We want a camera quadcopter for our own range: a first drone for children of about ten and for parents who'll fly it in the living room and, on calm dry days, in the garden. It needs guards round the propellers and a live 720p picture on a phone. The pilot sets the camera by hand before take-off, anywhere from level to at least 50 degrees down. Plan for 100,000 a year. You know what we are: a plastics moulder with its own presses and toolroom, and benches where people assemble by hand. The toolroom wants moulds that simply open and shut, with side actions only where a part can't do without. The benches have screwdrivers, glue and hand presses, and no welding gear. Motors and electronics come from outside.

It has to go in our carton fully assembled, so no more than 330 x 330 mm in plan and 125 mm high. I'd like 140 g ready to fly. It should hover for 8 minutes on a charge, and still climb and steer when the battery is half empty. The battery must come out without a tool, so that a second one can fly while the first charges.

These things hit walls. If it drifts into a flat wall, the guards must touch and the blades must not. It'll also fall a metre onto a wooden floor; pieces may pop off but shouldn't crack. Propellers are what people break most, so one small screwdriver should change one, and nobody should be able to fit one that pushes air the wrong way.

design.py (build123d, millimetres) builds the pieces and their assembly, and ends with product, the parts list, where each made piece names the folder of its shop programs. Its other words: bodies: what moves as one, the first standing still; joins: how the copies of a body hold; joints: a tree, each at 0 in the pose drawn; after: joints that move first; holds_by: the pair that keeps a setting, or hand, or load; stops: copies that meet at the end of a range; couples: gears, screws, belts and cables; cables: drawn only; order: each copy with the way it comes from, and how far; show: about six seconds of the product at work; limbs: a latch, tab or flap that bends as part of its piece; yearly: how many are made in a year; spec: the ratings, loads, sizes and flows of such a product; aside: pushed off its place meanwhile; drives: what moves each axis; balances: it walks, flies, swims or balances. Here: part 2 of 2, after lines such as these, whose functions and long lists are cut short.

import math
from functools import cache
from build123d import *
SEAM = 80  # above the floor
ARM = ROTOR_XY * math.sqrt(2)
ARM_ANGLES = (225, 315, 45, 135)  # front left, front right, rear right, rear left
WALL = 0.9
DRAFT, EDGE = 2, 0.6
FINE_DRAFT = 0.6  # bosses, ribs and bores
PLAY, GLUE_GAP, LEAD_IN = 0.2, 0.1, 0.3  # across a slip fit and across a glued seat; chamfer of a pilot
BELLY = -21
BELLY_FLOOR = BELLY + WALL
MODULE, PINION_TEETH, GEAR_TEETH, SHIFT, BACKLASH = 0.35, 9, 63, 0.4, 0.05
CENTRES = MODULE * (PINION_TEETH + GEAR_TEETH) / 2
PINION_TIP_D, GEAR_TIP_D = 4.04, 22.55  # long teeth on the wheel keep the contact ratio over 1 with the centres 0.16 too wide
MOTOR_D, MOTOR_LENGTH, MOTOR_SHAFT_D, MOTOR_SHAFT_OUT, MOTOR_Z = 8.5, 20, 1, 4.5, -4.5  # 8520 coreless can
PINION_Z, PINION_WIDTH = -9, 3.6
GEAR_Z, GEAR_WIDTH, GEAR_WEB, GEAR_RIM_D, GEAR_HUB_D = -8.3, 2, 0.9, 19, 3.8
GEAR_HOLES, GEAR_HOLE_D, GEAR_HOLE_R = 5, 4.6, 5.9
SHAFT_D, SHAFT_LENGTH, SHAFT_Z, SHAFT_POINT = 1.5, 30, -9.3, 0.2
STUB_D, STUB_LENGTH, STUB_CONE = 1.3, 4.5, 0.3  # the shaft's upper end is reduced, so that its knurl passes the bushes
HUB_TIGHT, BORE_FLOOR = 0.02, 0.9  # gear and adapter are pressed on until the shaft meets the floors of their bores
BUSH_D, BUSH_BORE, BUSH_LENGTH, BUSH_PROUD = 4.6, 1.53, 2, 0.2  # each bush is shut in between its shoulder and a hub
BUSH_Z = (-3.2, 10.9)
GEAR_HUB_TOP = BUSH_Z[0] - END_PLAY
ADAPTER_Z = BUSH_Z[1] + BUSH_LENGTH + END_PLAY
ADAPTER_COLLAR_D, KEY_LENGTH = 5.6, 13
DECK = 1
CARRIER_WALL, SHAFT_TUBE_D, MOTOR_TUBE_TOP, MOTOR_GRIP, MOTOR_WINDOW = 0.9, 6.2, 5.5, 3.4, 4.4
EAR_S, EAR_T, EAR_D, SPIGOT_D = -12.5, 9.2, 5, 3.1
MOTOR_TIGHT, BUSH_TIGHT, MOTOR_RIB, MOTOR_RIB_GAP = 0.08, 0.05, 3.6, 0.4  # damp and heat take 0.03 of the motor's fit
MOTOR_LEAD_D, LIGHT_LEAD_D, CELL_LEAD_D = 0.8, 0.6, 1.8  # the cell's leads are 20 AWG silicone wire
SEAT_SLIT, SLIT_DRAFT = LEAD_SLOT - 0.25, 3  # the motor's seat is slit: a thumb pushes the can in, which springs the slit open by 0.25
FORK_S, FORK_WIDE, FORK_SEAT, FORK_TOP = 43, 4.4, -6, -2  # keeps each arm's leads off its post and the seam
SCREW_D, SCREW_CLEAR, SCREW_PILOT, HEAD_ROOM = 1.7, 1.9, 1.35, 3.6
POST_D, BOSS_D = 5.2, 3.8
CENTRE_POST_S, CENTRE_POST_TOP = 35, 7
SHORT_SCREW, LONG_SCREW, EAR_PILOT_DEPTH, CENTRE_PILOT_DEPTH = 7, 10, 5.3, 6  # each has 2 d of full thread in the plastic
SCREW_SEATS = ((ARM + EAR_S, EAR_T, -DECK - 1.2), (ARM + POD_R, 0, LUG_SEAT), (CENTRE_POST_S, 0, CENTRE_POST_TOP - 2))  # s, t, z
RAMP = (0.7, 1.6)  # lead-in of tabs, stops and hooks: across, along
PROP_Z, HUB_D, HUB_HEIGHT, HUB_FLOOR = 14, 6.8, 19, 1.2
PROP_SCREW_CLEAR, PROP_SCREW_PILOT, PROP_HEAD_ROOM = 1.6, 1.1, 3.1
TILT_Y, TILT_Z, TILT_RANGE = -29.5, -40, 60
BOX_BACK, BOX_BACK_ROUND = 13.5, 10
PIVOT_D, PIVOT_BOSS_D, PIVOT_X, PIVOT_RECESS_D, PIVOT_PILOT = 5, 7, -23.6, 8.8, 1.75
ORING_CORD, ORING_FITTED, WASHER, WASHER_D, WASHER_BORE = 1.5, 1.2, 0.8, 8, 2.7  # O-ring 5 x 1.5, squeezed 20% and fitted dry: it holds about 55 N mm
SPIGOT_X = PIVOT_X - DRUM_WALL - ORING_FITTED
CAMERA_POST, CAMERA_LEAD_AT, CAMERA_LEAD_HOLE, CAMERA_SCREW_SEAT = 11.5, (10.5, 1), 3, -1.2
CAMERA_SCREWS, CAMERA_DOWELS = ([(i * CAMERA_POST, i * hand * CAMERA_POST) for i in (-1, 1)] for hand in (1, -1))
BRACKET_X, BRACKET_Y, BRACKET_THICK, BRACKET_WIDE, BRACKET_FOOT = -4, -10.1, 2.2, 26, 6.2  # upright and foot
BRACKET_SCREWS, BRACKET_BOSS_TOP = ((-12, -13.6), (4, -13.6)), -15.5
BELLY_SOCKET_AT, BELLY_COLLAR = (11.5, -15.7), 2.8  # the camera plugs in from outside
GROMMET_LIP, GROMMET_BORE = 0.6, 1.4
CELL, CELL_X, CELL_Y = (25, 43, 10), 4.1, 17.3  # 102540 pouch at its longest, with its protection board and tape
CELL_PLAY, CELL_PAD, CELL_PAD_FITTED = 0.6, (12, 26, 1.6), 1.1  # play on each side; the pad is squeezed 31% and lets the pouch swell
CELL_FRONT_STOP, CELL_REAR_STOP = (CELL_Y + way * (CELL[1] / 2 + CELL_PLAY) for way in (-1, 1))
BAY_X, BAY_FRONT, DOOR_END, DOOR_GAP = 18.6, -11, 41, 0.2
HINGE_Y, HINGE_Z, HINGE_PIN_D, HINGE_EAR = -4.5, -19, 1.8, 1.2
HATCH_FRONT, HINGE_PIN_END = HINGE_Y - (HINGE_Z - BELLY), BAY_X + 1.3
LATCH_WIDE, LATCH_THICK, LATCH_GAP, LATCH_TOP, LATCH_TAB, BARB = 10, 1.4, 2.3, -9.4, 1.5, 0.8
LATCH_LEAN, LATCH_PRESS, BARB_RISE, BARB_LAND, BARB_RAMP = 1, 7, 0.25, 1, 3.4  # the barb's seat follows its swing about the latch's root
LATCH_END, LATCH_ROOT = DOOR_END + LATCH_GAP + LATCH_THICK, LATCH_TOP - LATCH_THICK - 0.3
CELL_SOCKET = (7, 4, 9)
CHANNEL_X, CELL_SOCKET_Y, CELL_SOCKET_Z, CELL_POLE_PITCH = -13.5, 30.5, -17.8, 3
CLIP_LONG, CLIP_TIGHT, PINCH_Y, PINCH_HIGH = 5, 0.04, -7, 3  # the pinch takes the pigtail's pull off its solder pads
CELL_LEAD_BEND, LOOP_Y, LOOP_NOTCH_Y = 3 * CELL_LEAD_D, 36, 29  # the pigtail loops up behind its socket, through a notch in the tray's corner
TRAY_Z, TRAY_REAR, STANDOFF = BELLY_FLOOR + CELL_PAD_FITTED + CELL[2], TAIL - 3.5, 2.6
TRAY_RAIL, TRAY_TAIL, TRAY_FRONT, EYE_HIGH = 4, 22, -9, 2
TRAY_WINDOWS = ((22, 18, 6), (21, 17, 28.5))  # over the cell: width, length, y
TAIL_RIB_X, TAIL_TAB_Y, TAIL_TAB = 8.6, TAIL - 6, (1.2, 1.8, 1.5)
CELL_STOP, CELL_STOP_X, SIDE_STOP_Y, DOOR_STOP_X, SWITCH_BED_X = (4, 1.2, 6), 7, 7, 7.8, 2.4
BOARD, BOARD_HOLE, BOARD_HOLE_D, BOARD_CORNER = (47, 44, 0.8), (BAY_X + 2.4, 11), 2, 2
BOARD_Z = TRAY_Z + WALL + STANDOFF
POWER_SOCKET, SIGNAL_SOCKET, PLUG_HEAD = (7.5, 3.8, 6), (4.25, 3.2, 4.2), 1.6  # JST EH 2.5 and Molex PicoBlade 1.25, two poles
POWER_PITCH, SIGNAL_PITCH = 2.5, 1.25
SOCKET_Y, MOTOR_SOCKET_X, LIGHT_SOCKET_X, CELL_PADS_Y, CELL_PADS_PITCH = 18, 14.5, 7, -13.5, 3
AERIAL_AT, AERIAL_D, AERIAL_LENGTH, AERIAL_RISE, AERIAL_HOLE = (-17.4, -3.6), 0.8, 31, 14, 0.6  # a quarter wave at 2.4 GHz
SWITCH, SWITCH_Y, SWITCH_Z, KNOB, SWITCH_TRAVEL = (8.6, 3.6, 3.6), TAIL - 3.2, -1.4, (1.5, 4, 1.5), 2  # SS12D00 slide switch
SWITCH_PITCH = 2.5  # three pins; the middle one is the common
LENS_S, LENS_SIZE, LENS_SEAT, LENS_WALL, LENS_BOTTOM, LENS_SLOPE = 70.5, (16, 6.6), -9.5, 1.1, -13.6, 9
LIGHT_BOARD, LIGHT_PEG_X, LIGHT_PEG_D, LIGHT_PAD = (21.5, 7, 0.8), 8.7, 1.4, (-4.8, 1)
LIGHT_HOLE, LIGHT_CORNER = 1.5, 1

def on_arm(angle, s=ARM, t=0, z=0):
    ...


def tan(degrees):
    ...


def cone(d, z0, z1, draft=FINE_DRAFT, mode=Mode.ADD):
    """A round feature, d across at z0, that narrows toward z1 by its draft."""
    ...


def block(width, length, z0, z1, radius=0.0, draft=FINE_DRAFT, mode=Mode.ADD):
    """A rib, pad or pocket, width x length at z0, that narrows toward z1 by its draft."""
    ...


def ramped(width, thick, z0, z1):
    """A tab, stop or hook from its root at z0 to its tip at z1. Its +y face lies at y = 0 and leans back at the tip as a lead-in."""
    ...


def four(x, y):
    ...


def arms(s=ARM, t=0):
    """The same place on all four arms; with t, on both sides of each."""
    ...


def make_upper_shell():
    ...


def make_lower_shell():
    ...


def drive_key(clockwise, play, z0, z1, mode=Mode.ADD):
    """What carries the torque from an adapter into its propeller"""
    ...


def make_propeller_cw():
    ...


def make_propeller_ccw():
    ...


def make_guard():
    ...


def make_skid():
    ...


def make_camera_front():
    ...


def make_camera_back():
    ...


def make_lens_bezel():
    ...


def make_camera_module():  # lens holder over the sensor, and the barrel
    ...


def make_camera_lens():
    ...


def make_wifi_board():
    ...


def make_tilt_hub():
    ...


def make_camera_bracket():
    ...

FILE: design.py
def gear_outline(teeth, shift, tip_d):
    """Involute teeth of 20 degrees, the first on +x."""
    pressure, pitch = math.radians(20), MODULE * teeth / 2
    base, tip, root = pitch * math.cos(pressure), tip_d / 2, pitch - MODULE * (1.4 - shift)
    involute = lambda angle: math.tan(angle) - angle
    half = lambda r: math.degrees((MODULE * (math.pi / 2 + 2 * shift * math.tan(pressure)) - BACKLASH) / (2 * pitch) + involute(pressure) - involute(math.acos(min(base / r, 1))))
    foot = max(base, root)
    edges = []
    for k in range(teeth):
        at = lambda r, side, step=0: Vector(r, 0).rotate(Axis.Z, 360 * (k + step) / teeth + side * half(r))
        for side in (-1, 1):
            edges.append(Edge.make_three_point_arc(at(foot, side), at((foot + tip) / 2, side), at(tip, side)))
            if root < foot:
                edges.append(Edge.make_line(at(root, side), at(foot, side)))
        edges += [Edge.make_three_point_arc(at(tip, -1), at(tip, 0), at(tip, 1)), Edge.make_three_point_arc(at(root, 1), at(root, 0, 0.5), at(root, -1, 1))]
    return Face(Wire(edges))


def make_spur_gear():
    low, high = GEAR_Z - SHAFT_Z, GEAR_Z + GEAR_WIDTH - SHAFT_Z
    middle, rebate = (low + high) / 2, (GEAR_WIDTH - GEAR_WEB) / 2
    with BuildPart() as gear:
        extrude(gear_outline(GEAR_TEETH, -SHIFT, GEAR_TIP_D).translate((0, 0, low)), GEAR_WIDTH, (0, 0, 1))
        cone(GEAR_RIM_D, low, low + rebate, 2 * DRAFT, Mode.SUBTRACT)
        cone(GEAR_RIM_D, high, high - rebate, 2 * DRAFT, Mode.SUBTRACT)
        cone(GEAR_HUB_D, middle, -BORE_FLOOR)
        cone(GEAR_HUB_D, middle, GEAR_HUB_TOP - SHAFT_Z)
        with PolarLocations(GEAR_HOLE_R, GEAR_HOLES):
            Hole(GEAR_HOLE_D / 2)
        cone(SHAFT_D - HUB_TIGHT, 0, GEAR_HUB_TOP - SHAFT_Z, 0, Mode.SUBTRACT)
        cone(SHAFT_D + 2 * LEAD_IN, GEAR_HUB_TOP - SHAFT_Z, GEAR_HUB_TOP - SHAFT_Z - 2 * LEAD_IN, 45, Mode.SUBTRACT)
    return gear.part


def make_pinion():  # comes pressed on the motor's shaft
    with BuildPart() as pinion:
        extrude(gear_outline(PINION_TEETH, SHIFT, PINION_TIP_D), PINION_WIDTH, (0, 0, 1))
        Hole(MOTOR_SHAFT_D / 2)
    return pinion.part


def shaft_profile():
    """Half of the rotor shaft's section, as (radius, z)."""
    r, stub, shoulder = SHAFT_D / 2, STUB_D / 2, SHAFT_LENGTH - STUB_LENGTH
    return [(0, 0), (r - SHAFT_POINT, 0), (r, SHAFT_POINT), (r, shoulder - STUB_CONE), (stub, shoulder), (stub, SHAFT_LENGTH - SHAFT_POINT), (stub - SHAFT_POINT / 2, SHAFT_LENGTH), (0, SHAFT_LENGTH)]


def make_rotor_shaft():  # knurled at both ends
    with BuildPart() as shaft:
        with BuildSketch(Plane.XZ):
            Polygon(*shaft_profile(), align=None)
        revolve(axis=Axis.Z)
    return shaft.part


def make_bush():
    with BuildPart() as bush:
        cone(BUSH_D, 0, BUSH_LENGTH, 0)
        chamfer(bush.edges().filter_by(GeomType.CIRCLE), 0.2)
        Hole(BUSH_BORE / 2)
    return bush.part


def propeller_adapter(clockwise):
    collar, floor = PROP_Z - ADAPTER_Z, SHAFT_Z + SHAFT_LENGTH - ADAPTER_Z
    with BuildPart() as adapter:
        cone(ADAPTER_COLLAR_D, 0, collar, DRAFT)
        drive_key(clockwise, 0, collar, collar + KEY_LENGTH)
        chamfer(adapter.edges().group_by(Axis.Z)[-1], LEAD_IN / 2)
        cone(SHAFT_D + 2 * LEAD_IN, 0, 2 * LEAD_IN, 45, Mode.SUBTRACT)
        cone(SHAFT_D - HUB_TIGHT, 0, floor - STUB_LENGTH + STUB_CONE, 0, Mode.SUBTRACT)
        cone(STUB_D - HUB_TIGHT, 0, floor, 0, Mode.SUBTRACT)
        cone(PROP_SCREW_PILOT, floor + BORE_FLOOR, collar + KEY_LENGTH, 0, Mode.SUBTRACT)
    return adapter.part


def make_propeller_adapter_cw():
    return propeller_adapter(True)


def make_propeller_adapter_ccw():
    return propeller_adapter(False)


def seat_slit():
    """Runs on from the leads' slot, down the wall of the motor's seat and through its floor"""
    with BuildPart() as slit:
        with Locations((-CENTRES - MOTOR_D / 2, 0)):
            block(MOTOR_D / 2 + CARRIER_WALL, SEAT_SLIT, -DECK, MOTOR_Z - CARRIER_WALL, 0, -SLIT_DRAFT)
    return slit.part


def make_drive_carrier():
    tube_d, tube_bottom, tube_top = MOTOR_D + 2 * CARRIER_WALL + 0.1, BUSH_Z[0] + BUSH_PROUD, BUSH_Z[1] + BUSH_LENGTH - BUSH_PROUD
    ears, slit = ((EAR_S, -EAR_T), (EAR_S, EAR_T)), seat_slit()
    with BuildPart() as carrier:
        with BuildSketch(Plane.XY.offset(-DECK)):
            Polygon((0, -2), (0, 2), (EAR_S + 1, EAR_T + 1), (EAR_S - 2, EAR_T), (EAR_S - 2, -EAR_T), (EAR_S + 1, -EAR_T - 1), align=None)
            with Locations(*ears):
                Circle(EAR_D / 2)
        extrude(amount=DECK)
        cone(SHAFT_TUBE_D + 0.2, -DECK, tube_top)
        chamfer(carrier.edges().group_by(Axis.Z)[-1], LEAD_IN)
        cone(SHAFT_TUBE_D + 0.2, -DECK, tube_bottom)
        with Locations((-CENTRES / 2, 0)):
            block(CENTRES, CARRIER_WALL + 0.1, 0, MOTOR_TUBE_TOP)
        with Locations((-CENTRES, 0)):
            cone(tube_d, -DECK, MOTOR_TUBE_TOP)
            cone(tube_d, -DECK, MOTOR_Z - CARRIER_WALL)
            cone(MOTOR_D - MOTOR_TIGHT, MOTOR_Z, MOTOR_Z + MOTOR_GRIP, 0, Mode.SUBTRACT)
            cone(MOTOR_D - MOTOR_TIGHT, MOTOR_Z + MOTOR_GRIP, MOTOR_TUBE_TOP, -FINE_DRAFT, Mode.SUBTRACT)
            cone(MOTOR_D + 0.5, MOTOR_TUBE_TOP, MOTOR_TUBE_TOP - 0.5, 30, Mode.SUBTRACT)
            Hole(MODULE * (PINION_TEETH + 4) / 2)
            block(MOTOR_WINDOW, tube_d + 1, 0.2, MOTOR_TUBE_TOP, 0, -DRAFT, Mode.SUBTRACT)  # cool the can
            with Locations((-tube_d / 2, 0)):  # holds the leads taut down the can while the tower slides over it
                block(3, SEAT_SLIT, -DECK, MOTOR_TUBE_TOP, 0, -FINE_DRAFT, Mode.SUBTRACT)
        add(slit, mode=Mode.SUBTRACT)
        for z in BUSH_Z:
            cone(BUSH_D - BUSH_TIGHT, z, z + BUSH_LENGTH, 0, Mode.SUBTRACT)
        cone(BUSH_D - 0.7, BUSH_Z[1], BUSH_Z[0], FINE_DRAFT, Mode.SUBTRACT)
        with Locations(*ears):
            Hole((SPIGOT_D + PLAY) / 2)
    return carrier.part


def make_motor():
    with BuildPart() as can:
        cone(MOTOR_D, 0, MOTOR_LENGTH, 0)
        fillet(can.edges().group_by(Axis.Z)[0], 0.4)
        cone(MOTOR_SHAFT_D + 0.04, 0, MOTOR_LENGTH - 2, 0, Mode.SUBTRACT)
    return can.part


def make_motor_shaft():
    with BuildPart() as shaft:
        cone(MOTOR_SHAFT_D, -MOTOR_SHAFT_OUT, MOTOR_LENGTH - 2.1, 0)
    return shaft.part


def make_battery_door():  # about its hinge line
    under, half = BELLY - HINGE_Z, BAY_X - DOOR_GAP
    end, far, top = DOOR_END - HINGE_Y, LATCH_END - HINGE_Y, LATCH_TOP - HINGE_Z
    ledge, lean = under + WALL, 0.1
    with BuildPart() as door:
        with Locations((0, end / 2)):
            block(2 * half, end, under, under + WALL, 0.5, 1)
        with BuildSketch(Plane.YZ):  # U-shaped latch with its barb and finger tab
            Polygon((end - LATCH_THICK - lean, under + 0.1), (end, under + 0.1), (end + lean, top - LATCH_THICK), (far - LATCH_THICK - LATCH_LEAN, top - LATCH_THICK), (far - LATCH_THICK + lean, ledge + 1),
                    (far - LATCH_THICK + lean, under - LATCH_TAB),
                    (far, under - LATCH_TAB), (far, ledge), (far + DOOR_GAP + BARB, ledge + BARB_RISE), (far + DOOR_GAP + BARB, ledge + BARB_RISE + BARB_LAND), (far, ledge + BARB_RAMP), (far - LATCH_LEAN, top - 0.5),
                    (far - LATCH_LEAN - 0.5, top), (end - LATCH_THICK + 0.6, top), (end - LATCH_THICK + lean, top - 0.5), align=None)
        extrude(amount=LATCH_WIDE / 2, both=True)
        for side in (-1, 1):
            with BuildSketch(Plane.YZ.offset(side * half)):
                Polygon((0, under + 0.1), (end - 6, under + 0.1), (end - 6, under + WALL), (end / 3, HINGE_PIN_D / 2 + 0.3), (-1.2, HINGE_PIN_D / 2 + 0.3),
                        (-1.3, 0), (-1.2, -1.2), align=None)
            extrude(amount=-side * HINGE_EAR)
            with Locations(Plane.YZ):
                cone(HINGE_PIN_D, side * (half - 0.5), side * HINGE_PIN_END, 0)
    return door.part


def make_board_tray():
    top, eye = TRAY_Z + WALL, CENTRE_POST_S / math.sqrt(2)
    eye_hole = POST_D + 2 * (CENTRE_POST_TOP - TRAY_Z) * tan(FINE_DRAFT) + 0.2
    (hole_x, hole_y), (stop_wide, stop_thick, stop_high) = BOARD_HOLE, CELL_STOP
    bed = SWITCH_Z - SWITCH[2] / 2
    with BuildPart() as tray:
        with BuildSketch(Plane.XY.offset(TRAY_Z)):
            RectangleRounded(2 * hole_x + TRAY_RAIL, 2 * hole_y + TRAY_RAIL, 2)
            for width, rear in ((2 * BAY_X - 2 * DOOR_GAP, DOOR_END + 0.5), (TRAY_TAIL, TRAY_REAR)):
                with Locations((0, rear / 2)):
                    RectangleRounded(width, rear, 2)
            for i, j in four(1, 1):
                with Locations(Pos(i * (hole_x + eye) / 2, j * (hole_y + eye) / 2) * Rot(0, 0, math.degrees(math.atan2(j * (eye - hole_y), i * (eye - hole_x))))):
                    Rectangle(math.hypot(eye - hole_x, eye - hole_y), TRAY_RAIL - 1)
            with Locations((0, TRAY_FRONT)):  # lets the pigtail down
                RectangleRounded(2 * hole_x - 2 * TRAY_RAIL, hole_y, 2, align=(Align.CENTER, Align.MAX), mode=Mode.SUBTRACT)
            with Locations((-TRAY_TAIL / 2, LOOP_NOTCH_Y)):  # room for the pigtail's loop
                RectangleRounded(BAY_X, TRAY_REAR, 1, align=(Align.MAX, Align.MIN), mode=Mode.SUBTRACT)
            for width, length, y in TRAY_WINDOWS:
                with Locations((CELL_X, y)):
                    RectangleRounded(width, length, 2, mode=Mode.SUBTRACT)
        extrude(amount=WALL)
        with Locations(*four(eye, eye)):
            cone(eye_hole + 2 * WALL, TRAY_Z, TRAY_Z + EYE_HIGH)
            Hole(eye_hole / 2)
        with Locations(*four(hole_x, hole_y)):
            cone(BOSS_D, top, BOARD_Z)
            Hole(SCREW_CLEAR / 2)
        for side in (-1, 1):
            with Locations((side * (BAY_X + 0.6), HINGE_Y)):  # keeps the door's pin in its slot
                block(1.1, HINGE_PIN_D, TRAY_Z, HINGE_Z + HINGE_PIN_D / 2 + DOOR_GAP / 2)
            with Locations((CELL_X + side * CELL_STOP_X, CELL_FRONT_STOP)):  # stops of the cell
                ramped(stop_wide, stop_thick, TRAY_Z, TRAY_Z - stop_high)
            with Locations(Pos(CELL_X + side * (CELL[0] / 2 + CELL_PLAY), SIDE_STOP_Y) * Rot(0, 0, side * 90)):
                ramped(2 * stop_wide, stop_thick, TRAY_Z, TRAY_Z - stop_high)
            with Locations(Pos(side * DOOR_STOP_X, CELL_REAR_STOP) * Rot(0, 0, 180)):  # the door shuts against these
                ramped(stop_wide, DOOR_END - CELL_REAR_STOP - 0.1, TRAY_Z, BELLY_FLOOR)
            with Locations(Pos(CHANNEL_X + side * (CELL_SOCKET[0] / 2 - CLIP_TIGHT), CELL_SOCKET_Y - CELL_SOCKET[2] / 2) * Rot(0, 0, side * 90)):  # cradle of the battery socket
                ramped(CLIP_LONG, 1, TRAY_Z, CELL_SOCKET_Z - 0.8)
            with Locations(Pos(CHANNEL_X + side * (CELL_LEAD_D - 0.05), PINCH_Y) * Rot(0, 0, side * 90)):  # pinches the pigtail, with a drop of glue
                ramped(3, stop_thick, TRAY_Z, TRAY_Z - PINCH_HIGH - RAMP[1])
            with Locations((side * TAIL_RIB_X, TAIL_TAB_Y)):
                block(TAIL_TAB[0] + PLAY, TAIL_TAB[1] + 2 * PLAY, TRAY_Z, top, 0, 0, Mode.SUBTRACT)
            with Locations((side * (SWITCH[0] / 2 + 0.65), TRAY_REAR - 1.3)):  # cradle of the switch
                block(1.1, 2.6, top, SWITCH_Z + 1)
            with Locations((side * SWITCH_BED_X, TRAY_REAR - 1.2)):
                block(1, 2.4, top, bed)
        with Locations((0, SWITCH_Y - SWITCH[1] / 2 - 0.6)):
            block(2 * SWITCH_BED_X, 1.1, top, bed + 0.9)
    return tray.part


def make_light_lens():
    length, width = LENS_SIZE[0] - GLUE_GAP, LENS_SIZE[1] - GLUE_GAP
    floor = Plane((0, 0, LENS_BOTTOM - LENS_SEAT), x_dir=(1, 0, tan(LENS_SLOPE)), z_dir=(-tan(LENS_SLOPE), 0, 1))
    with BuildPart() as room:
        block(length - 2 * LENS_WALL, width - 2 * LENS_WALL, LENS_WALL, -8, width, 1)
        split(bisect_by=floor.offset(LENS_WALL))
    with BuildPart() as lens:
        block(length, width, 0, -8, width, 0)
        split(bisect_by=floor)
        fillet(lens.faces().sort_by(Axis.Z)[0].edges(), 0.8)
        block(LIGHT_BOARD[0] - 1, width + 2 * WALL, 0, LENS_WALL, 2, DRAFT)
        add(room.part, mode=Mode.SUBTRACT)
        with Locations((-LIGHT_PEG_X, 0), (LIGHT_PEG_X, 0)):
            cone(LIGHT_PEG_D, LENS_WALL, LENS_WALL + 1.6, 0)
    return lens.part


def make_light_board():
    with BuildPart() as board:
        block(*LIGHT_BOARD[:2], 0, LIGHT_BOARD[2], LIGHT_CORNER, 0)
        with Locations((-LIGHT_PEG_X, 0), (LIGHT_PEG_X, 0)):
            Hole(LIGHT_HOLE / 2)
    return board.part


def make_flight_board():
    with BuildPart() as board:
        block(*BOARD[:2], 0, BOARD[2], BOARD_CORNER, 0)
        with Locations(*four(*BOARD_HOLE)):
            Hole(BOARD_HOLE_D / 2)
        with Locations(AERIAL_AT):
            Hole(AERIAL_HOLE / 2)
    return board.part


def make_aerial():
    with BuildPart() as aerial:
        with BuildLine(Plane.XZ) as line:
            FilletPolyline((0, 0), (0, AERIAL_RISE), (AERIAL_LENGTH - AERIAL_RISE, AERIAL_RISE), radius=5 * AERIAL_D)
        with BuildSketch():
            Circle(AERIAL_D / 2)
        sweep(path=line.line)
        cone(AERIAL_HOLE - 0.1, 0, -2 * BOARD[2], 0)
    return aerial.part


def make_socket(size):  # upright, keyed by a slot
    with BuildPart() as socket:
        block(size[0], size[1], 0, size[2], 0, 0)
        block(size[0] - 1, size[1] - 1, 1.2, size[2], 0, 0, Mode.SUBTRACT)
        with Locations((0, size[1] / 2)):
            block(1.2, 2, 1.2, size[2], 0, 0, Mode.SUBTRACT)
    return socket.part


def make_plug(size):
    with BuildPart() as plug:
        block(size[0] - 0.98, size[1] - 0.98, 1.2, size[2], 0, 0)
        block(size[0], size[1] - 0.4, size[2], size[2] + PLUG_HEAD, 0, 0)
        with Locations((0, size[1] / 2 - 0.4)):
            block(1, 0.6, 1.6, size[2], 0, 0)
    return plug.part


def make_cell():
    with BuildPart() as cell:
        Box(*CELL)
        fillet(cell.edges().filter_by(Axis.Y), 2)
    return cell.part


def make_switch():
    with BuildPart() as switch:
        Box(*SWITCH)
        with Locations((0, SWITCH[1] / 2)):
            Box(KNOB[0] + SWITCH_TRAVEL, 2, KNOB[2] + 0.1, mode=Mode.SUBTRACT)
    return switch.part


def make_switch_knob():
    with BuildPart() as knob:
        with Locations((0, (SWITCH[1] + KNOB[1] - 0.95) / 2)):
            Box(KNOB[0], KNOB[1] + 0.95, KNOB[2])
    return knob.part


@cache
def make_screw(d, length):
    """Pan head, cross recess, thread-forming."""
    head, high, point = 1.9 * d, 0.83 * d, 0.8 * d
    with BuildPart() as screw:
        with BuildSketch(Plane.XZ):
            Polygon((0, -length), (0.09 * d, -length), (d / 2, point - length), (d / 2, 0), (head / 2, 0), (head / 2, 0.55 * high), (0.34 * head, high), (0, high), align=None)
        revolve(axis=Axis.Z)
        with PolarLocations(0, 2, 0, 180):
            block(1.1 * d, 0.25 * d, high, 0.4 * high, 0, 0, Mode.SUBTRACT)
    return screw.part


def make_friction_ring():  # O-ring 5 x 1.5
    with BuildPart() as ring:
        Torus((PIVOT_D + ORING_CORD) / 2, ORING_CORD / 2)
    return ring.part


def make_washer():  # DIN 9021 M2.5
    with BuildPart() as washer:
        cone(WASHER_D, 0, WASHER, 0)
        Hole(WASHER_BORE / 2)
    return washer.part


def make_grommet():  # grips the camera's lead
    with BuildPart() as grommet:
        cone(CAMERA_LEAD_HOLE + 2 * GROMMET_LIP, -GROMMET_LIP, 0, 0)
        cone(CAMERA_LEAD_HOLE, 0, WALL, 0)
        cone(CAMERA_LEAD_HOLE + 2 * GROMMET_LIP, WALL, WALL + GROMMET_LIP, 0)
        Hole(GROMMET_BORE / 2)
    return grommet.part


def make_cell_pad():
    with BuildPart() as pad:
        block(*CELL_PAD[:2], 0, CELL_PAD[2], 0, 0)
    return pad.part


# Where things sit in the product
LIFT = Pos(0, 0, SEAM)
PODS = [LIFT * on_arm(angle) for angle in ARM_ANGLES]
CORNERS = ((-1, -1), (1, -1), (1, 1), (-1, 1))
TILT = LIFT * Pos(0, TILT_Y, TILT_Z)
CAMERA = TILT * Rot(90, 0, 0)
DOWN, OUTWARD = Rot(180, 0, 0), Rot(0, -90, 0)
BOARD_TOP = LIFT * Pos(0, 0, BOARD_Z + BOARD[2])
POWER_PLACES = [BOARD_TOP * Pos(i * MOTOR_SOCKET_X, j * SOCKET_Y) * Rot(0, 0, 90 - 90 * j) for i, j in CORNERS]  # motors
CELL_PLACE = LIFT * Pos(CHANNEL_X, CELL_SOCKET_Y, CELL_SOCKET_Z) * Rot(90, 0, 0)
SIGNAL_PLACES = [BOARD_TOP * Pos(i * LIGHT_SOCKET_X, j * SOCKET_Y) for i, j in (*CORNERS, (0, -1), (0, 1))]  # lights, camera, switch
SIGNAL_PLACES.append(LIFT * Pos(*BELLY_SOCKET_AT, BELLY + SIGNAL_SOCKET[2]) * DOWN)
LIGHTS = [LIFT * on_arm(angle, LENS_S, 0, LENS_SEAT) for angle in ARM_ANGLES]
LIGHT_BOARD_PLACE = Pos(0, 0, LENS_WALL + LIGHT_BOARD[2]) * DOWN
EAR_SCREWS, GUARD_SCREWS, CENTRE_SCREWS = ([LIFT * place * Pos(0, 0, seat) * DOWN for place in arms(s, t)] for s, t, seat in SCREW_SEATS)

if __name__ == "__main__":
    carrier, bush, shaft, gear, pinion = make_drive_carrier(), make_bush(), make_rotor_shaft(), make_spur_gear(), make_pinion()
    hexagon_adapter, square_adapter = make_propeller_adapter_cw(), make_propeller_adapter_ccw()
    motor, motor_shaft, lens, light_board = make_motor(), make_motor_shaft(), make_light_lens(), make_light_board()
    clockwise, anticlockwise, guard, skid = make_propeller_cw(), make_propeller_ccw(), make_guard(), make_skid()
    power_socket, power_plug, signal_socket, signal_plug = make_socket(POWER_SOCKET), make_plug(POWER_SOCKET), make_socket(SIGNAL_SOCKET), make_plug(SIGNAL_SOCKET)
    short_screw, long_screw, propeller_screw = make_screw(SCREW_D, SHORT_SCREW), make_screw(SCREW_D, LONG_SCREW), make_screw(1.4, 6)
    across_arm = Rot(0, 0, 90)
    assembly = Compound(children=[
        LIFT * make_lower_shell(),  # Lower shell-1
        LIFT * make_upper_shell(),  # Upper shell-1
        *[pod * carrier for pod in PODS],  # Drive carrier
        *[pod * Pos(0, 0, z) * bush for pod in PODS for z in BUSH_Z],  # Bush
        *[pod * Pos(0, 0, SHAFT_Z) * shaft for pod in PODS],  # Rotor shaft
        *[pod * Pos(0, 0, SHAFT_Z) * gear for pod in PODS],  # Spur gear
        *[pod * Pos(0, 0, ADAPTER_Z) * across_arm * hexagon_adapter for pod in PODS[::2]],  # Propeller adapter CW
        *[pod * Pos(0, 0, ADAPTER_Z) * across_arm * square_adapter for pod in PODS[1::2]],  # Propeller adapter CCW
        *[pod * Pos(-CENTRES, 0, MOTOR_Z) * motor for pod in PODS[::2]],  # Motor CW
        *[pod * Pos(-CENTRES, 0, MOTOR_Z) * motor for pod in PODS[1::2]],  # Motor CCW
        *[pod * Pos(-CENTRES, 0, MOTOR_Z) * motor_shaft for pod in PODS[::2]],  # Motor shaft CW
        *[pod * Pos(-CENTRES, 0, MOTOR_Z) * motor_shaft for pod in PODS[1::2]],  # Motor shaft CCW
        *[pod * Pos(-CENTRES, 0, PINION_Z) * pinion for pod in PODS[::2]],  # Pinion CW
        *[pod * Pos(-CENTRES, 0, PINION_Z) * pinion for pod in PODS[1::2]],  # Pinion CCW
        *[pod * Pos(0, 0, PROP_Z) * across_arm * clockwise for pod in PODS[::2]],  # Propeller CW
        *[pod * Pos(0, 0, PROP_Z) * across_arm * anticlockwise for pod in PODS[1::2]],  # Propeller CCW
        *[pod * Pos(0, 0, PROP_Z + KEY_LENGTH + HUB_FLOOR) * propeller_screw for pod in PODS],  # Propeller screw
        *[pod * guard for pod in PODS],  # Guard
        *[Rot(0, 0, angle) * skid for angle in (180, 0)],  # Skid
        *[place * lens for place in LIGHTS],  # Light lens
        *[place * LIGHT_BOARD_PLACE * light_board for place in LIGHTS[:2]],  # Front light board
        *[place * LIGHT_BOARD_PLACE * light_board for place in LIGHTS[2:]],  # Rear light board
        LIFT * Pos(0, HINGE_Y, HINGE_Z) * make_battery_door(),  # Battery door-1
        LIFT * Pos(CELL_X, CELL_Y, BELLY_FLOOR) * make_cell_pad(),  # Cell pad-1
        LIFT * Pos(CELL_X, CELL_Y, TRAY_Z - CELL[2] / 2) * make_cell(),  # Cell-1
        LIFT * make_board_tray(),  # Board tray-1
        LIFT * Pos(0, 0, BOARD_Z) * make_flight_board(),  # Flight board-1
        *[place * power_socket for place in POWER_PLACES],  # Power socket
        *[place * power_plug for place in POWER_PLACES],  # Power plug
        CELL_PLACE * make_socket(CELL_SOCKET),  # Cell socket-1
        CELL_PLACE * make_plug(CELL_SOCKET),  # Cell plug-1
        BOARD_TOP * Pos(*AERIAL_AT) * make_aerial(),  # Aerial-1
        *[place * signal_socket for place in SIGNAL_PLACES],  # Signal socket
        *[place * signal_plug for place in SIGNAL_PLACES],  # Signal plug
        LIFT * Pos(0, SWITCH_Y, SWITCH_Z) * make_switch(),  # Power switch-1
        LIFT * Pos(SWITCH_TRAVEL / 2, SWITCH_Y, SWITCH_Z) * make_switch_knob(),  # Switch knob-1
        TILT * make_camera_bracket(),  # Camera bracket-1
        TILT * make_tilt_hub(),  # Tilt hub-1
        TILT * Pos(SPIGOT_X + ORING_FITTED / 2, 0) * OUTWARD * make_friction_ring(),  # Friction ring-1
        TILT * Pos(SPIGOT_X, 0) * OUTWARD * make_washer(),  # Tilt washer-1
        TILT * Pos(SPIGOT_X - WASHER, 0) * OUTWARD * make_screw(2.2, 8),  # Tilt screw-1
        CAMERA * make_camera_front(),  # Camera front-1
        CAMERA * make_camera_back(),  # Camera back-1
        CAMERA * Pos(*CAMERA_LEAD_AT, -BOX_BACK) * make_grommet(),  # Camera grommet-1
        CAMERA * make_lens_bezel(),  # Lens bezel-1
        CAMERA * make_camera_module(),  # Camera module-1
        CAMERA * make_camera_lens(),  # Camera lens-1
        CAMERA * make_wifi_board(),  # Wi-Fi board-1
        *[place * short_screw for place in EAR_SCREWS + CENTRE_SCREWS],  # Short screw
        *[LIFT * Pos(x, y, BELLY - BRACKET_THICK) * DOWN * short_screw for x, y in BRACKET_SCREWS],  # Short screw
        *[CAMERA * Pos(x, y, CAMERA_SCREW_SEAT) * DOWN * short_screw for x, y in CAMERA_SCREWS],  # Short screw
        *[place * long_screw for place in GUARD_SCREWS],  # Long screw
        *[BOARD_TOP * Pos(x, y) * long_screw for x, y in four(*BOARD_HOLE)],  # Long screw
    ])


def point(place, x=0.0, y=0.0, z=0.0):
    return list((place * Pos(x, y, z)).position)


def numbered(name, first, last):
    return [f"{name}-{k}" for k in range(first, last + 1)]


def handed(name, n):
    """The copy on rotor n: rotors 1 and 3 turn clockwise, seen from above."""
    return f"{name} {'CW' if n % 2 else 'CCW'}-{(n + 1) // 2}"


def made(folder, material, finish):
    return {"folder": folder, "material": material, "finish": finish}


def wire(colour, d, *points):
    """A lead through points (body, position), each passed in the direction from its neighbour before to the one after."""
    spots = [Vector(*p) for _, p in points]
    ways = [((b - p).normalized() if b != p else Vector()) + ((p - a).normalized() if a != p else Vector()) for a, p, b in zip([spots[0], *spots], spots, [*spots[1:], spots[-1]])]
    return {"d": d, "finish": f"{colour} plastic", "through": [[body, p, list(way.normalized())] for (body, p), way in zip(points, ways)]}


def on_frame(*points):
    return [("frame", p) for p in points]


def from_plug(place, size, pole, rise=2.8):
    """The first two points of a lead that leaves a plug; pole is -1 or 1 along the product's x."""
    pitch = POWER_PITCH if size == POWER_SOCKET else SIGNAL_PITCH
    return [list(Vector(*point(place, 0, 0, size[2] + PLUG_HEAD + z)) + Vector(pole * pitch / 2, 0, 0)) for z in (0, rise)]


def arm_leads(k):
    """Motor and light leads of one arm: they pass its centre post on opposite sides and meet in the fork."""
    arm, (i, j) = LIFT * Rot(0, 0, ARM_ANGLES[k]), CORNERS[k]
    hand, can_top, can_side = i * j, MOTOR_Z + MOTOR_LENGTH, ARM - CENTRES - MOTOR_D / 2
    leads = []
    for pole, colour in zip((-j, j), ("red", "blue") if k % 2 == 0 else ("white", "black")):
        t, z = -j * pole * MOTOR_LEAD_D / 2, FORK_SEAT + LIGHT_LEAD_D + MOTOR_LEAD_D / 2 + 0.1
        way = ((29, -hand * 2 + 2 * t, 5.5), (CENTRE_POST_S, -hand * 4.6 + t, 0), (FORK_S - 2, t, z), (FORK_S + 2, t, z), (can_side - 9, t, 0), (can_side - 3.5, t, 1.2), (can_side - 0.6, t, 4.5),
               (can_side - 0.8, t, can_top - 1), (can_side + 0.5, t, can_top + 1), (can_side + 4.4, t, can_top + MOTOR_LEAD_D / 2))
        leads.append(wire(colour, MOTOR_LEAD_D, *on_frame(*from_plug(POWER_PLACES[k], POWER_SOCKET, pole), *(point(arm, *p) for p in way))))
    for pole, colour in zip((-1, 1), ("red", "black")):
        t, z, pad_s, pad_z = pole * MOTOR_LEAD_D / 2, FORK_SEAT + LIGHT_LEAD_D / 2 + 0.1, LENS_S + LIGHT_PAD[0], LENS_SEAT + LENS_WALL + LIGHT_BOARD[2]
        pad_t = pole * LIGHT_PAD[1]  # red ends on pad 1 of every light board
        at_post = (CENTRE_POST_S, hand * 5 + t, -2) if j < 0 else (CENTRE_POST_S, hand * 5, 2 * t - 2)  # the rear pairs take half a twist
        way = ((25, hand * 8.5 - j * t, 4), at_post, (FORK_S - 2, t, z), (FORK_S + 2, t, z), (pad_s - 3, pad_t, pad_z + 3.2), (pad_s, pad_t, pad_z + 1.2), (pad_s, pad_t, pad_z))
        leads.append(wire(colour, LIGHT_LEAD_D, *on_frame(*from_plug(SIGNAL_PLACES[k], SIGNAL_SOCKET, pole), *(point(arm, *p) for p in way))))
    return leads


def arc(start, heading, toward, radius, degrees=90):
    """Points along a lead's bend, which leaves start along heading."""
    steps = round(degrees / 20)
    turns = [math.radians(degrees * k / steps) for k in range(steps + 1)]
    return [tuple(Vector(start) + (Vector(heading) * math.sin(turn) + Vector(toward) * (1 - math.cos(turn))) * radius) for turn in turns]


def cell_ways(pole):
    """The ways of one pole of the cell's lead and of the flight board's pigtail."""
    cell_side, cell_front, plug_end = CELL_X - CELL[0] / 2, CELL_Y - CELL[1] / 2, CELL_SOCKET_Y - CELL_SOCKET[2] - PLUG_HEAD
    pin_x, pair_x, pad_x = CHANNEL_X - pole * CELL_POLE_PITCH / 2, CHANNEL_X - pole * CELL_LEAD_D / 2, pole * CELL_PADS_PITCH / 2
    roof, bend = TRAY_Z - CELL_LEAD_D, CELL_LEAD_BEND + (pole + 1) * CELL_LEAD_D / 2  # black runs round the outside of red
    cell_lead = ((pin_x, plug_end, CELL_SOCKET_Z), (pin_x, plug_end - 3, CELL_SOCKET_Z), *arc((cell_side - bend, cell_front + 3.5 + CELL_LEAD_BEND, CELL_SOCKET_Z + 1), AHEAD, RIGHT, bend))
    dive = math.acos((roof - CELL_SOCKET_Z) / (2 * CELL_LEAD_BEND))  # from the top of the loop back under the tray
    loop = arc((pin_x, LOOP_Y, CELL_SOCKET_Z), BEHIND, Vector(pair_x - pin_x, 0, 2 * CELL_LEAD_BEND).normalized(), CELL_LEAD_BEND, 180 + math.degrees(dive))
    landing = arc((pair_x, LOOP_Y - 2 * CELL_LEAD_BEND * math.sin(dive), roof), BEHIND, ABOVE, CELL_LEAD_BEND, math.degrees(dive))
    turn = arc((pair_x, PINCH_Y - 1.5, roof), AHEAD, RIGHT, bend)
    rise = arc((pad_x, CELL_PADS_Y, BOARD_Z), BELOW, Vector(LEFT).rotate(Axis.Z, 12 + 8 * pole), CELL_LEAD_BEND, 70)
    pigtail = ((pin_x, CELL_SOCKET_Y, CELL_SOCKET_Z), *loop, *landing[-2::-1], (pair_x, LOOP_NOTCH_Y - 5, roof), (pair_x, PINCH_Y + 3, roof), *turn, *rise[::-1])
    return cell_lead, pigtail

def body_leads(pole, colour):
    """One pole each of the cell's lead and pigtail, the switch's lead, and the camera's pigtail and lead."""
    socket_x, socket_y = BELLY_SOCKET_AT[0] + pole * 0.6, BELLY_SOCKET_AT[1]
    lead_x, lead_y = CAMERA_LEAD_AT[0] + pole * 0.35, CAMERA_LEAD_AT[1]
    switch_back, switch_pin = SWITCH_Y - SWITCH[1] / 2, 0 if pole < 0 else SWITCH_PITCH  # red on the common, black on the pin of the "on" side
    return [*(wire(colour, CELL_LEAD_D, *on_frame(*(point(LIFT, *p) for p in way))) for way in cell_ways(pole)),
            wire(colour, 0.7, *on_frame(*from_plug(SIGNAL_PLACES[5], SIGNAL_SOCKET, pole), point(LIFT, pole, SOCKET_Y + 6, 6), point(LIFT, switch_pin, switch_back - 5, SWITCH_Z + 0.6),
                                        point(LIFT, switch_pin, switch_back, SWITCH_Z + 0.4))),
            wire(colour, 0.7, *on_frame(*from_plug(SIGNAL_PLACES[4], SIGNAL_SOCKET, pole), point(LIFT, 1 + pole * 0.6, -22.5, 6.5), point(LIFT, 4 + pole * 0.5, -27, -1), point(LIFT, socket_x - 2, -24, -9.8),
                                        point(LIFT, socket_x, socket_y - 1, BELLY + 7.5), point(LIFT, socket_x, socket_y, BELLY + SIGNAL_SOCKET[2]))),
            wire(colour, 0.7, *on_frame(*from_plug(SIGNAL_PLACES[6], SIGNAL_SOCKET, pole, 2), point(LIFT, socket_x + 0.5, socket_y + 4.5, BELLY - 7.5), point(LIFT, socket_x + 0.5, BRACKET_Y, BELLY - 13)),
                 ("camera", point(CAMERA, lead_x, lead_y, -BOX_BACK - 4)), ("camera", point(CAMERA, lead_x, lead_y, -BOX_BACK - GROMMET_LIP)), ("camera", point(CAMERA, lead_x, lead_y, -BOX_BACK + 2)),
                 ("camera", point(CAMERA, lead_x, lead_y, 0)))]


def drive_steps(n):
    """Builds drive n aside."""
    return {"group": f"drive {n}", "steps": [
        {"put": [f"Drive carrier-{n}"]},
        {"put": [f"Bush-{2 * n - 1}"], "from": BELOW, "travel": 6},
        {"put": [f"Bush-{2 * n}"], "from": ABOVE, "travel": 6},
        {"group": f"wheel {n}", "steps": [{"put": [f"Spur gear-{n}"]}, {"put": [f"Rotor shaft-{n}"], "from": ABOVE, "travel": 10}]},
        {"put": [f"@wheel {n}"], "from": BELOW, "travel": 32},
        {"put": [handed("Propeller adapter", n)], "from": ABOVE, "travel": 12},
        {"put": [handed(name, n) for name in ("Motor", "Motor shaft", "Pinion")], "from": ABOVE, "travel": 40}]}


ABOVE, BELOW, LEFT, RIGHT, AHEAD, BEHIND = [0, 0, 1], [0, 0, -1], [-1, 0, 0], [1, 0, 0], [0, -1, 0], [0, 1, 0]
ROTORS = ("front left", "front right", "rear right", "rear left")
LIGHT_BOARDS = ("Front light board-1", "Front light board-2", "Rear light board-1", "Rear light board-2")
GLOSS, MATT, ORANGE = "#1c1c1e plastic", "#323235 plastic", "#f47a2c plastic"
MOTOR = "coreless brushed DC motor 8520, 3.7 V, 17,000 rpm/V, 0.47 ohm, with brass pinion fitted, 9 teeth of module 0.35"
MOTORS = {"CW": f"{MOTOR}, clockwise, red and blue leads", "CCW": f"{MOTOR}, anticlockwise, white and black leads"}  # seen from the pinion; red and white go to pin 1
SLIDE_SWITCH = "slide switch SS12D00, 0.5 A"
CAMERA_MODULE = "Wi-Fi camera board 2.4 GHz, 3.7 V 1 W, with its 720p sensor and fixed-focus lens"


def spin(turns):
    return {f"{name} rotor": 360 * turns * (1 if k % 2 else -1) for k, name in enumerate(ROTORS)}


product = {
    "name": "Camera quadcopter with propeller guards",
    "yearly": 100000,
    "pieces": {
        "Lower shell": made("lower_shell", "ABS", GLOSS),
        "Upper shell": made("upper_shell", "ABS", GLOSS),
        "Drive carrier": made("drive_carrier", "PA6-GF30", "black plastic"),
        "Bush": made("bush", "sintered bronze", "bronze"),
        "Rotor shaft": made("rotor_shaft", "stainless steel 304", "stainless steel"),  # hard-drawn wire
        "Spur gear": made("spur_gear", "acetal (POM)", "white plastic"),
        "Propeller adapter CW": made("propeller_adapter_cw", "acetal (POM)", "black plastic"),
        "Propeller adapter CCW": made("propeller_adapter_ccw", "acetal (POM)", "black plastic"),
        "Propeller CW": made("propeller_cw", "PP", ORANGE),
        "Propeller CCW": made("propeller_ccw", "PP", ORANGE),
        "Guard": made("guard", "PP", GLOSS),
        "Skid": made("skid", "PP", GLOSS),
        "Light lens": made("light_lens", "PC", "clear"),
        "Battery door": made("battery_door", "ABS", GLOSS),
        "Board tray": made("board_tray", "ABS", "white plastic"),
        "Camera bracket": made("camera_bracket", "ABS", MATT),
        "Tilt hub": made("tilt_hub", "ABS", MATT),
        "Camera front": made("camera_front", "ABS", MATT),
        "Camera back": made("camera_back", "ABS", MATT),
        "Lens bezel": made("lens_bezel", "ABS", MATT),
        "Flight board": made("flight_board", "FR4", "green"),
        "Front light board": made("front_light_board", "FR4", "white"),
        "Rear light board": made("rear_light_board", "FR4", "white"),
        **{f"Motor {hand}": {"bought": name, "finish": "nickel steel", "grams": 4.9} for hand, name in MOTORS.items()},
        **{f"Motor shaft {hand}": {"bought": name, "finish": "steel", "grams": 0.13} for hand, name in MOTORS.items()},
        **{f"Pinion {hand}": {"bought": name, "finish": "brass", "grams": 0.23} for hand, name in MOTORS.items()},
        "Cell": {"bought": "LiPo pouch cell 102540, 3.7 V 850 mAh 25C, with 20 A protection board and thermistor", "finish": "aluminium", "grams": 21},
        "Power switch": {"bought": SLIDE_SWITCH, "finish": "steel", "grams": 0.25},
        "Switch knob": {"bought": SLIDE_SWITCH, "finish": "black plastic", "grams": 0.03},
        "Power socket": {"bought": "JST EH 2.5 header B2B-EH-A, 2 poles, 3 A", "finish": "white plastic", "grams": 0.16},
        "Power plug": {"bought": "JST EH 2.5 plug EHR-2, 2 poles, 3 A", "finish": "white plastic", "grams": 0.13},
        "Cell socket": {"bought": "BT3.0 battery socket, 2 poles, 15 A", "finish": "white plastic", "grams": 0.45},
        "Cell plug": {"bought": "BT3.0 battery plug, 2 poles, 15 A", "finish": "white plastic", "grams": 0.35},
        "Aerial": {"bought": "wire aerial 2.4 GHz, insulated, 0.8 x 31", "finish": "white plastic", "grams": 0.06},
        "Signal socket": {"bought": "Molex PicoBlade 1.25 header 53047-0210, 2 poles", "finish": "white plastic", "grams": 0.06},
        "Signal plug": {"bought": "Molex PicoBlade 1.25 plug 51021-0200, 2 poles", "finish": "white plastic", "grams": 0.04},
        "Camera module": {"bought": CAMERA_MODULE, "finish": "black plastic", "grams": 1.3},
        "Camera lens": {"bought": CAMERA_MODULE, "finish": "#2a6f9e plastic", "material": "glass", "grams": 0.1},
        "Wi-Fi board": {"bought": CAMERA_MODULE, "finish": "green plastic", "grams": 2},
        "Friction ring": {"bought": "ORING 5x1.5"},
        "Tilt washer": {"bought": "large washer DIN 9021 M2.5, 2.7 x 8 x 0.8", "finish": "zinc steel", "grams": 0.28},
        "Camera grommet": {"bought": "rubber grommet for a 3 mm hole, bore 1.4", "finish": "black rubber", "material": "rubber", "grams": 0.03},
        "Cell pad": {"bought": "self-adhesive foam pad 12 x 26 x 1.6", "finish": "black foam", "material": "foam", "grams": 0.03},
        "Tilt screw": {"bought": "TAPPING 2.2x8"},
        "Short screw": {"bought": f"TAPPING {SCREW_D}x{SHORT_SCREW}"},
        "Long screw": {"bought": f"TAPPING {SCREW_D}x{LONG_SCREW}"},
        "Propeller screw": {"bought": "TAPPING 1.4x6"},  # the adapter's flats carry the torque; the formed thread locks the screw
    },
    "bodies": {
        "frame": ["Lower shell-1"],
        **{f"{name} rotor": [f"Rotor shaft-{n}", f"Spur gear-{n}", handed("Propeller adapter", n), handed("Propeller", n), f"Propeller screw-{n}"] for n, name in enumerate(ROTORS, 1)},
        **{f"{name} motor": [handed("Motor shaft", n), handed("Pinion", n)] for n, name in enumerate(ROTORS, 1)},
        "camera": ["Camera front-1", "Camera back-1", "Lens bezel-1", "Camera module-1", "Camera lens-1", "Wi-Fi board-1", "Tilt hub-1", "Friction ring-1", "Tilt washer-1", "Tilt screw-1",
                   "Camera grommet-1", *numbered("Short screw", 15, 16)],
        "door": ["Battery door-1", "Cell pad-1"],
        "knob": ["Switch knob-1"],
    },
    "joins": [
        *([f"Bush-{n}", f"Drive carrier-{(n + 1) // 2}", "press"] for n in range(1, 9)),
        *([inner, outer, "press"] for n in range(1, 5) for inner, outer in
          ((f"Rotor shaft-{n}", f"Spur gear-{n}"), (f"Rotor shaft-{n}", handed("Propeller adapter", n)), (handed("Motor", n), f"Drive carrier-{n}"))),
        *([f"Light lens-{n}", other, "glue"] for n in range(1, 5) for other in ("Lower shell-1", LIGHT_BOARDS[n - 1])),
        *([f"Skid-{n}", "Lower shell-1", "snap"] for n in (1, 2)),
        *([f"Guard-{n}", f"Guard-{n % 4 + 1}", "press"] for n in range(1, 5)),
        *([f"{kind} socket-{n}", "Flight board-1", "solder"] for kind, count in (("Power", 4), ("Signal", 6)) for n in range(1, count + 1)),
        ["Aerial-1", "Flight board-1", "solder"],
        *([f"{kind} plug-{n}", f"{kind} socket-{n}", "press"] for kind, count in (("Power", 4), ("Signal", 7), ("Cell", 1)) for n in range(1, count + 1)),
        ["Camera module-1", "Wi-Fi board-1", "glue"],  # by the camera board's maker
        ["Lens bezel-1", "Camera front-1", "glue"],
        ["Tilt hub-1", "Camera front-1", "glue"],
        ["Signal socket-7", "Lower shell-1", "glue"],  # the glue also pots the pigtail on its pins
        ["Cell pad-1", "Battery door-1", "glue"],
        ["Camera grommet-1", "Camera back-1", "snap"],  # its lip is squeezed through the hole
    ],
    "joints": [
        *({"name": f"{name} rotor", "type": "hinge", "on": "frame", "moves": f"{name} rotor", "at": point(pod), "axis": ABOVE} for name, pod in zip(ROTORS, PODS)),
        *({"name": f"{name} motor", "type": "hinge", "on": "frame", "moves": f"{name} motor", "at": point(pod, -CENTRES), "axis": ABOVE} for name, pod in zip(ROTORS, PODS)),
        {"name": "camera tilt", "type": "hinge", "on": "frame", "moves": "camera", "at": point(TILT, PIVOT_X), "axis": RIGHT, "range": [0, TILT_RANGE], "holds_by": ["Friction ring-1", "Camera bracket-1"]},
        {"name": "door", "type": "hinge", "on": "frame", "moves": "door", "at": point(LIFT, 0, HINGE_Y, HINGE_Z), "axis": LEFT, "range": [0, 90], "after": {"latch": LATCH_PRESS},
         "holds_by": ["latch", "Lower shell-1"]},
        {"name": "power", "type": "slide", "on": "frame", "moves": "knob", "at": point(LIFT, SWITCH_TRAVEL / 2, SWITCH_Y, SWITCH_Z), "axis": LEFT, "range": [0, SWITCH_TRAVEL],
         "holds_by": ["Switch knob-1", "Power switch-1"]},
    ],
    "limbs": [{"name": "latch", "of": "Battery door-1", "at": point(LIFT, 0, LATCH_END - LATCH_LEAN - LATCH_THICK / 2, LATCH_ROOT), "axis": LEFT, "range": [0, LATCH_PRESS],
               "box": [[-LATCH_WIDE, DOOR_END + (LATCH_GAP - LATCH_LEAN) / 2 - HINGE_Y, BELLY - LATCH_TAB - HINGE_Z - 1], [LATCH_WIDE, LATCH_END + 2 - HINGE_Y, LATCH_ROOT - HINGE_Z]]}],
    "stops": [
        *({"joint": "camera tilt", "at": at, "between": ["Tilt hub-1", "Camera bracket-1"]} for at in (0, TILT_RANGE)),
        {"joint": "door", "at": 0, "between": ["Battery door-1", "Board tray-1"]},
        {"joint": "door", "at": 90, "between": ["Battery door-1", "Lower shell-1"]},  # forced further, it leans on the camera bracket
        *({"joint": "power", "at": at, "between": ["Switch knob-1", "Power switch-1"]} for at in (0, SWITCH_TRAVEL)),
    ],
    "couples": [{"follows": f"{name} motor", "drive": f"{name} rotor", "ratio": -GEAR_TEETH / PINION_TEETH, "between": [handed("Pinion", n), f"Spur gear-{n}"]} for n, name in enumerate(ROTORS, 1)],
    # Hover asks 5.0 mN m at 4,800 rpm of each rotor, which is 1.6 A through 7 : 1 at 90%, at 79% duty.
    # A full cell gives 7.8 mN m at 6,000 rpm and 2.4 A: 62 g of thrust a rotor, 1.6 times the weight in all, and 1.4 times at half charge.
    "drives": [{"joint": f"{name} rotor", "by": [handed("Motor", n), handed("Motor shaft", n)], "rated": 0.0055, "peak": 0.008, "speed": 36000, "brake": False} for n, name in enumerate(ROTORS, 1)],
    "balances": True,
    # VBAT: the cell, 3.7 V, 5.6 A at hover and 10.8 A at most, through its 20 A protection board, the 15 A cell plug and the 20 AWG lead and pigtail to the flight board.
    #   Motors 1 to 4: low-side MOSFETs Q1 to Q4 (5 A) with 2 A freewheel diodes and 20 milliohm shunts R11 to R14, through Power plug-1 to -4 (3 A).
    #   U1 reads each shunt and trims the duty to hold its motor to 2.6 A, from rest too. Only a blocked rotor stays at that limit:
    #   after 0.3 s there, U1 stops all four until the throttle is shut.
    # VSW: VBAT behind the 0.75 A resettable fuse F1 and the power switch (Signal plug-6), 3.7 V, 0.4 A.
    #   Arm lights: Q5, 20 mA each, through Signal plug-1 to -4. Wi-Fi camera board: 0.27 A through Signal plug-5 and -7.
    # 3V0: regulator U4 from VSW, 3.0 V, 40 mA: controller U1, gyro and accelerometer U2 (I2C), receiver U3 (SPI) with the wire aerial.
    # Stop: with the switch off the gate resistors hold all four motors off; the handset's stop button and a lost signal do so through U1's firmware.
    "cables": [
        *(lead for k in range(4) for lead in arm_leads(k)),
        *body_leads(-1, "red"), *body_leads(1, "black"),
    ],
    "order": [
        {"put": ["Lower shell-1"]},
        {"put": numbered("Light lens", 1, 4), "from": ABOVE, "travel": 30},
        {"put": list(LIGHT_BOARDS), "from": ABOVE, "travel": 30},
        {"put": ["Signal socket-7"], "from": ABOVE, "travel": 30},
        {"put": ["Battery door-1"], "from": ABOVE, "travel": 40},
        {"put": ["Cell pad-1"], "from": ABOVE, "travel": 40},
        {"put": ["Board tray-1"], "from": ABOVE, "travel": 40},
        {"put": ["Power switch-1", "Switch knob-1"], "from": ABOVE, "travel": 20},
        {"group": "controller", "steps": [
            {"put": ["Flight board-1"]},
            {"put": [*numbered("Power socket", 1, 4), *numbered("Signal socket", 1, 6)], "from": ABOVE, "travel": 10},
            {"put": ["Aerial-1"], "from": ABOVE, "travel": 10}]},
        {"put": ["@controller"], "from": ABOVE, "travel": 40},
        {"put": numbered("Long screw", 5, 8), "from": ABOVE, "travel": 30},
        *(step for n in range(1, 5) for step in (drive_steps(n), {"put": [f"@drive {n}"], "from": ABOVE, "travel": 45})),
        {"put": [*numbered("Power plug", 1, 4), *numbered("Signal plug", 1, 6)], "from": ABOVE, "travel": 40},
        {"put": ["Upper shell-1"], "from": ABOVE, "travel": 40},
        {"put": numbered("Short screw", 1, 12), "from": BELOW, "travel": 45},
        {"put": ["Camera bracket-1"], "from": BELOW, "travel": 20},
        {"put": numbered("Short screw", 13, 14), "from": BELOW, "travel": 40},
        {"group": "camera", "steps": [
            {"put": ["Camera front-1"]},
            {"put": ["Lens bezel-1"], "from": BEHIND, "travel": 30},
            {"put": ["Wi-Fi board-1", "Camera module-1", "Camera lens-1"], "from": BEHIND, "travel": 30},
            {"put": ["Tilt hub-1"], "from": BEHIND, "travel": 20},
            {"group": "camera back", "steps": [{"put": ["Camera back-1"]}, {"put": ["Camera grommet-1"], "from": BEHIND, "travel": 10}]},
            {"put": ["@camera back"], "from": BEHIND, "travel": 20},
            {"put": numbered("Short screw", 15, 16), "from": BEHIND, "travel": 25}]},
        {"put": ["@camera"], "from": RIGHT, "travel": 15},
        {"put": ["Friction ring-1"], "from": LEFT, "travel": 10},
        {"put": ["Tilt washer-1"], "from": LEFT, "travel": 10},
        {"put": ["Tilt screw-1"], "from": LEFT, "travel": 12},
        {"put": ["Signal plug-7"], "from": BELOW, "travel": 5},
        {"put": numbered("Skid", 1, 2), "from": BELOW, "travel": 20},
        *({"put": [f"Guard-{n}"], "from": ABOVE, "travel": 30} for n in range(1, 5)),  # each is pressed onto its neighbours
        {"put": numbered("Long screw", 1, 4), "from": BELOW, "travel": 25},
        {"put": [handed("Propeller", n) for n in range(1, 5)], "from": ABOVE, "travel": 20},
        {"put": numbered("Propeller screw", 1, 4), "from": ABOVE, "travel": 15},
        # The socket hangs on the flight board's pigtail and the plug on the cell; the door stands open for these steps
        {"group": "cell lead", "steps": [{"put": ["Cell socket-1"]}, {"put": ["Cell plug-1"], "from": AHEAD, "travel": 12}]},
        *({"put": [what], "from": BELOW, "travel": 15, "aside": {"Battery door-1": [0, 0, -30], "latch": [0, 0, -30], "Cell pad-1": [0, 0, -30]}} for what in ("Cell-1", "@cell lead")),
    ],
    "show": [
        {"light": True, "seconds": 0.5},
        {"move": spin(2), "seconds": 1.5},
        {"move": {**spin(7), "camera tilt": 50}, "seconds": 2, "steady": True},
        {"move": {**spin(12), "camera tilt": 0}, "seconds": 2, "steady": True},
    ],
    "spec": {
        "size": [300, 300, 110],
        "grams": 140,
        "volts": 3.7, "watts": 21, "run_hours": 0.134,
    },
}
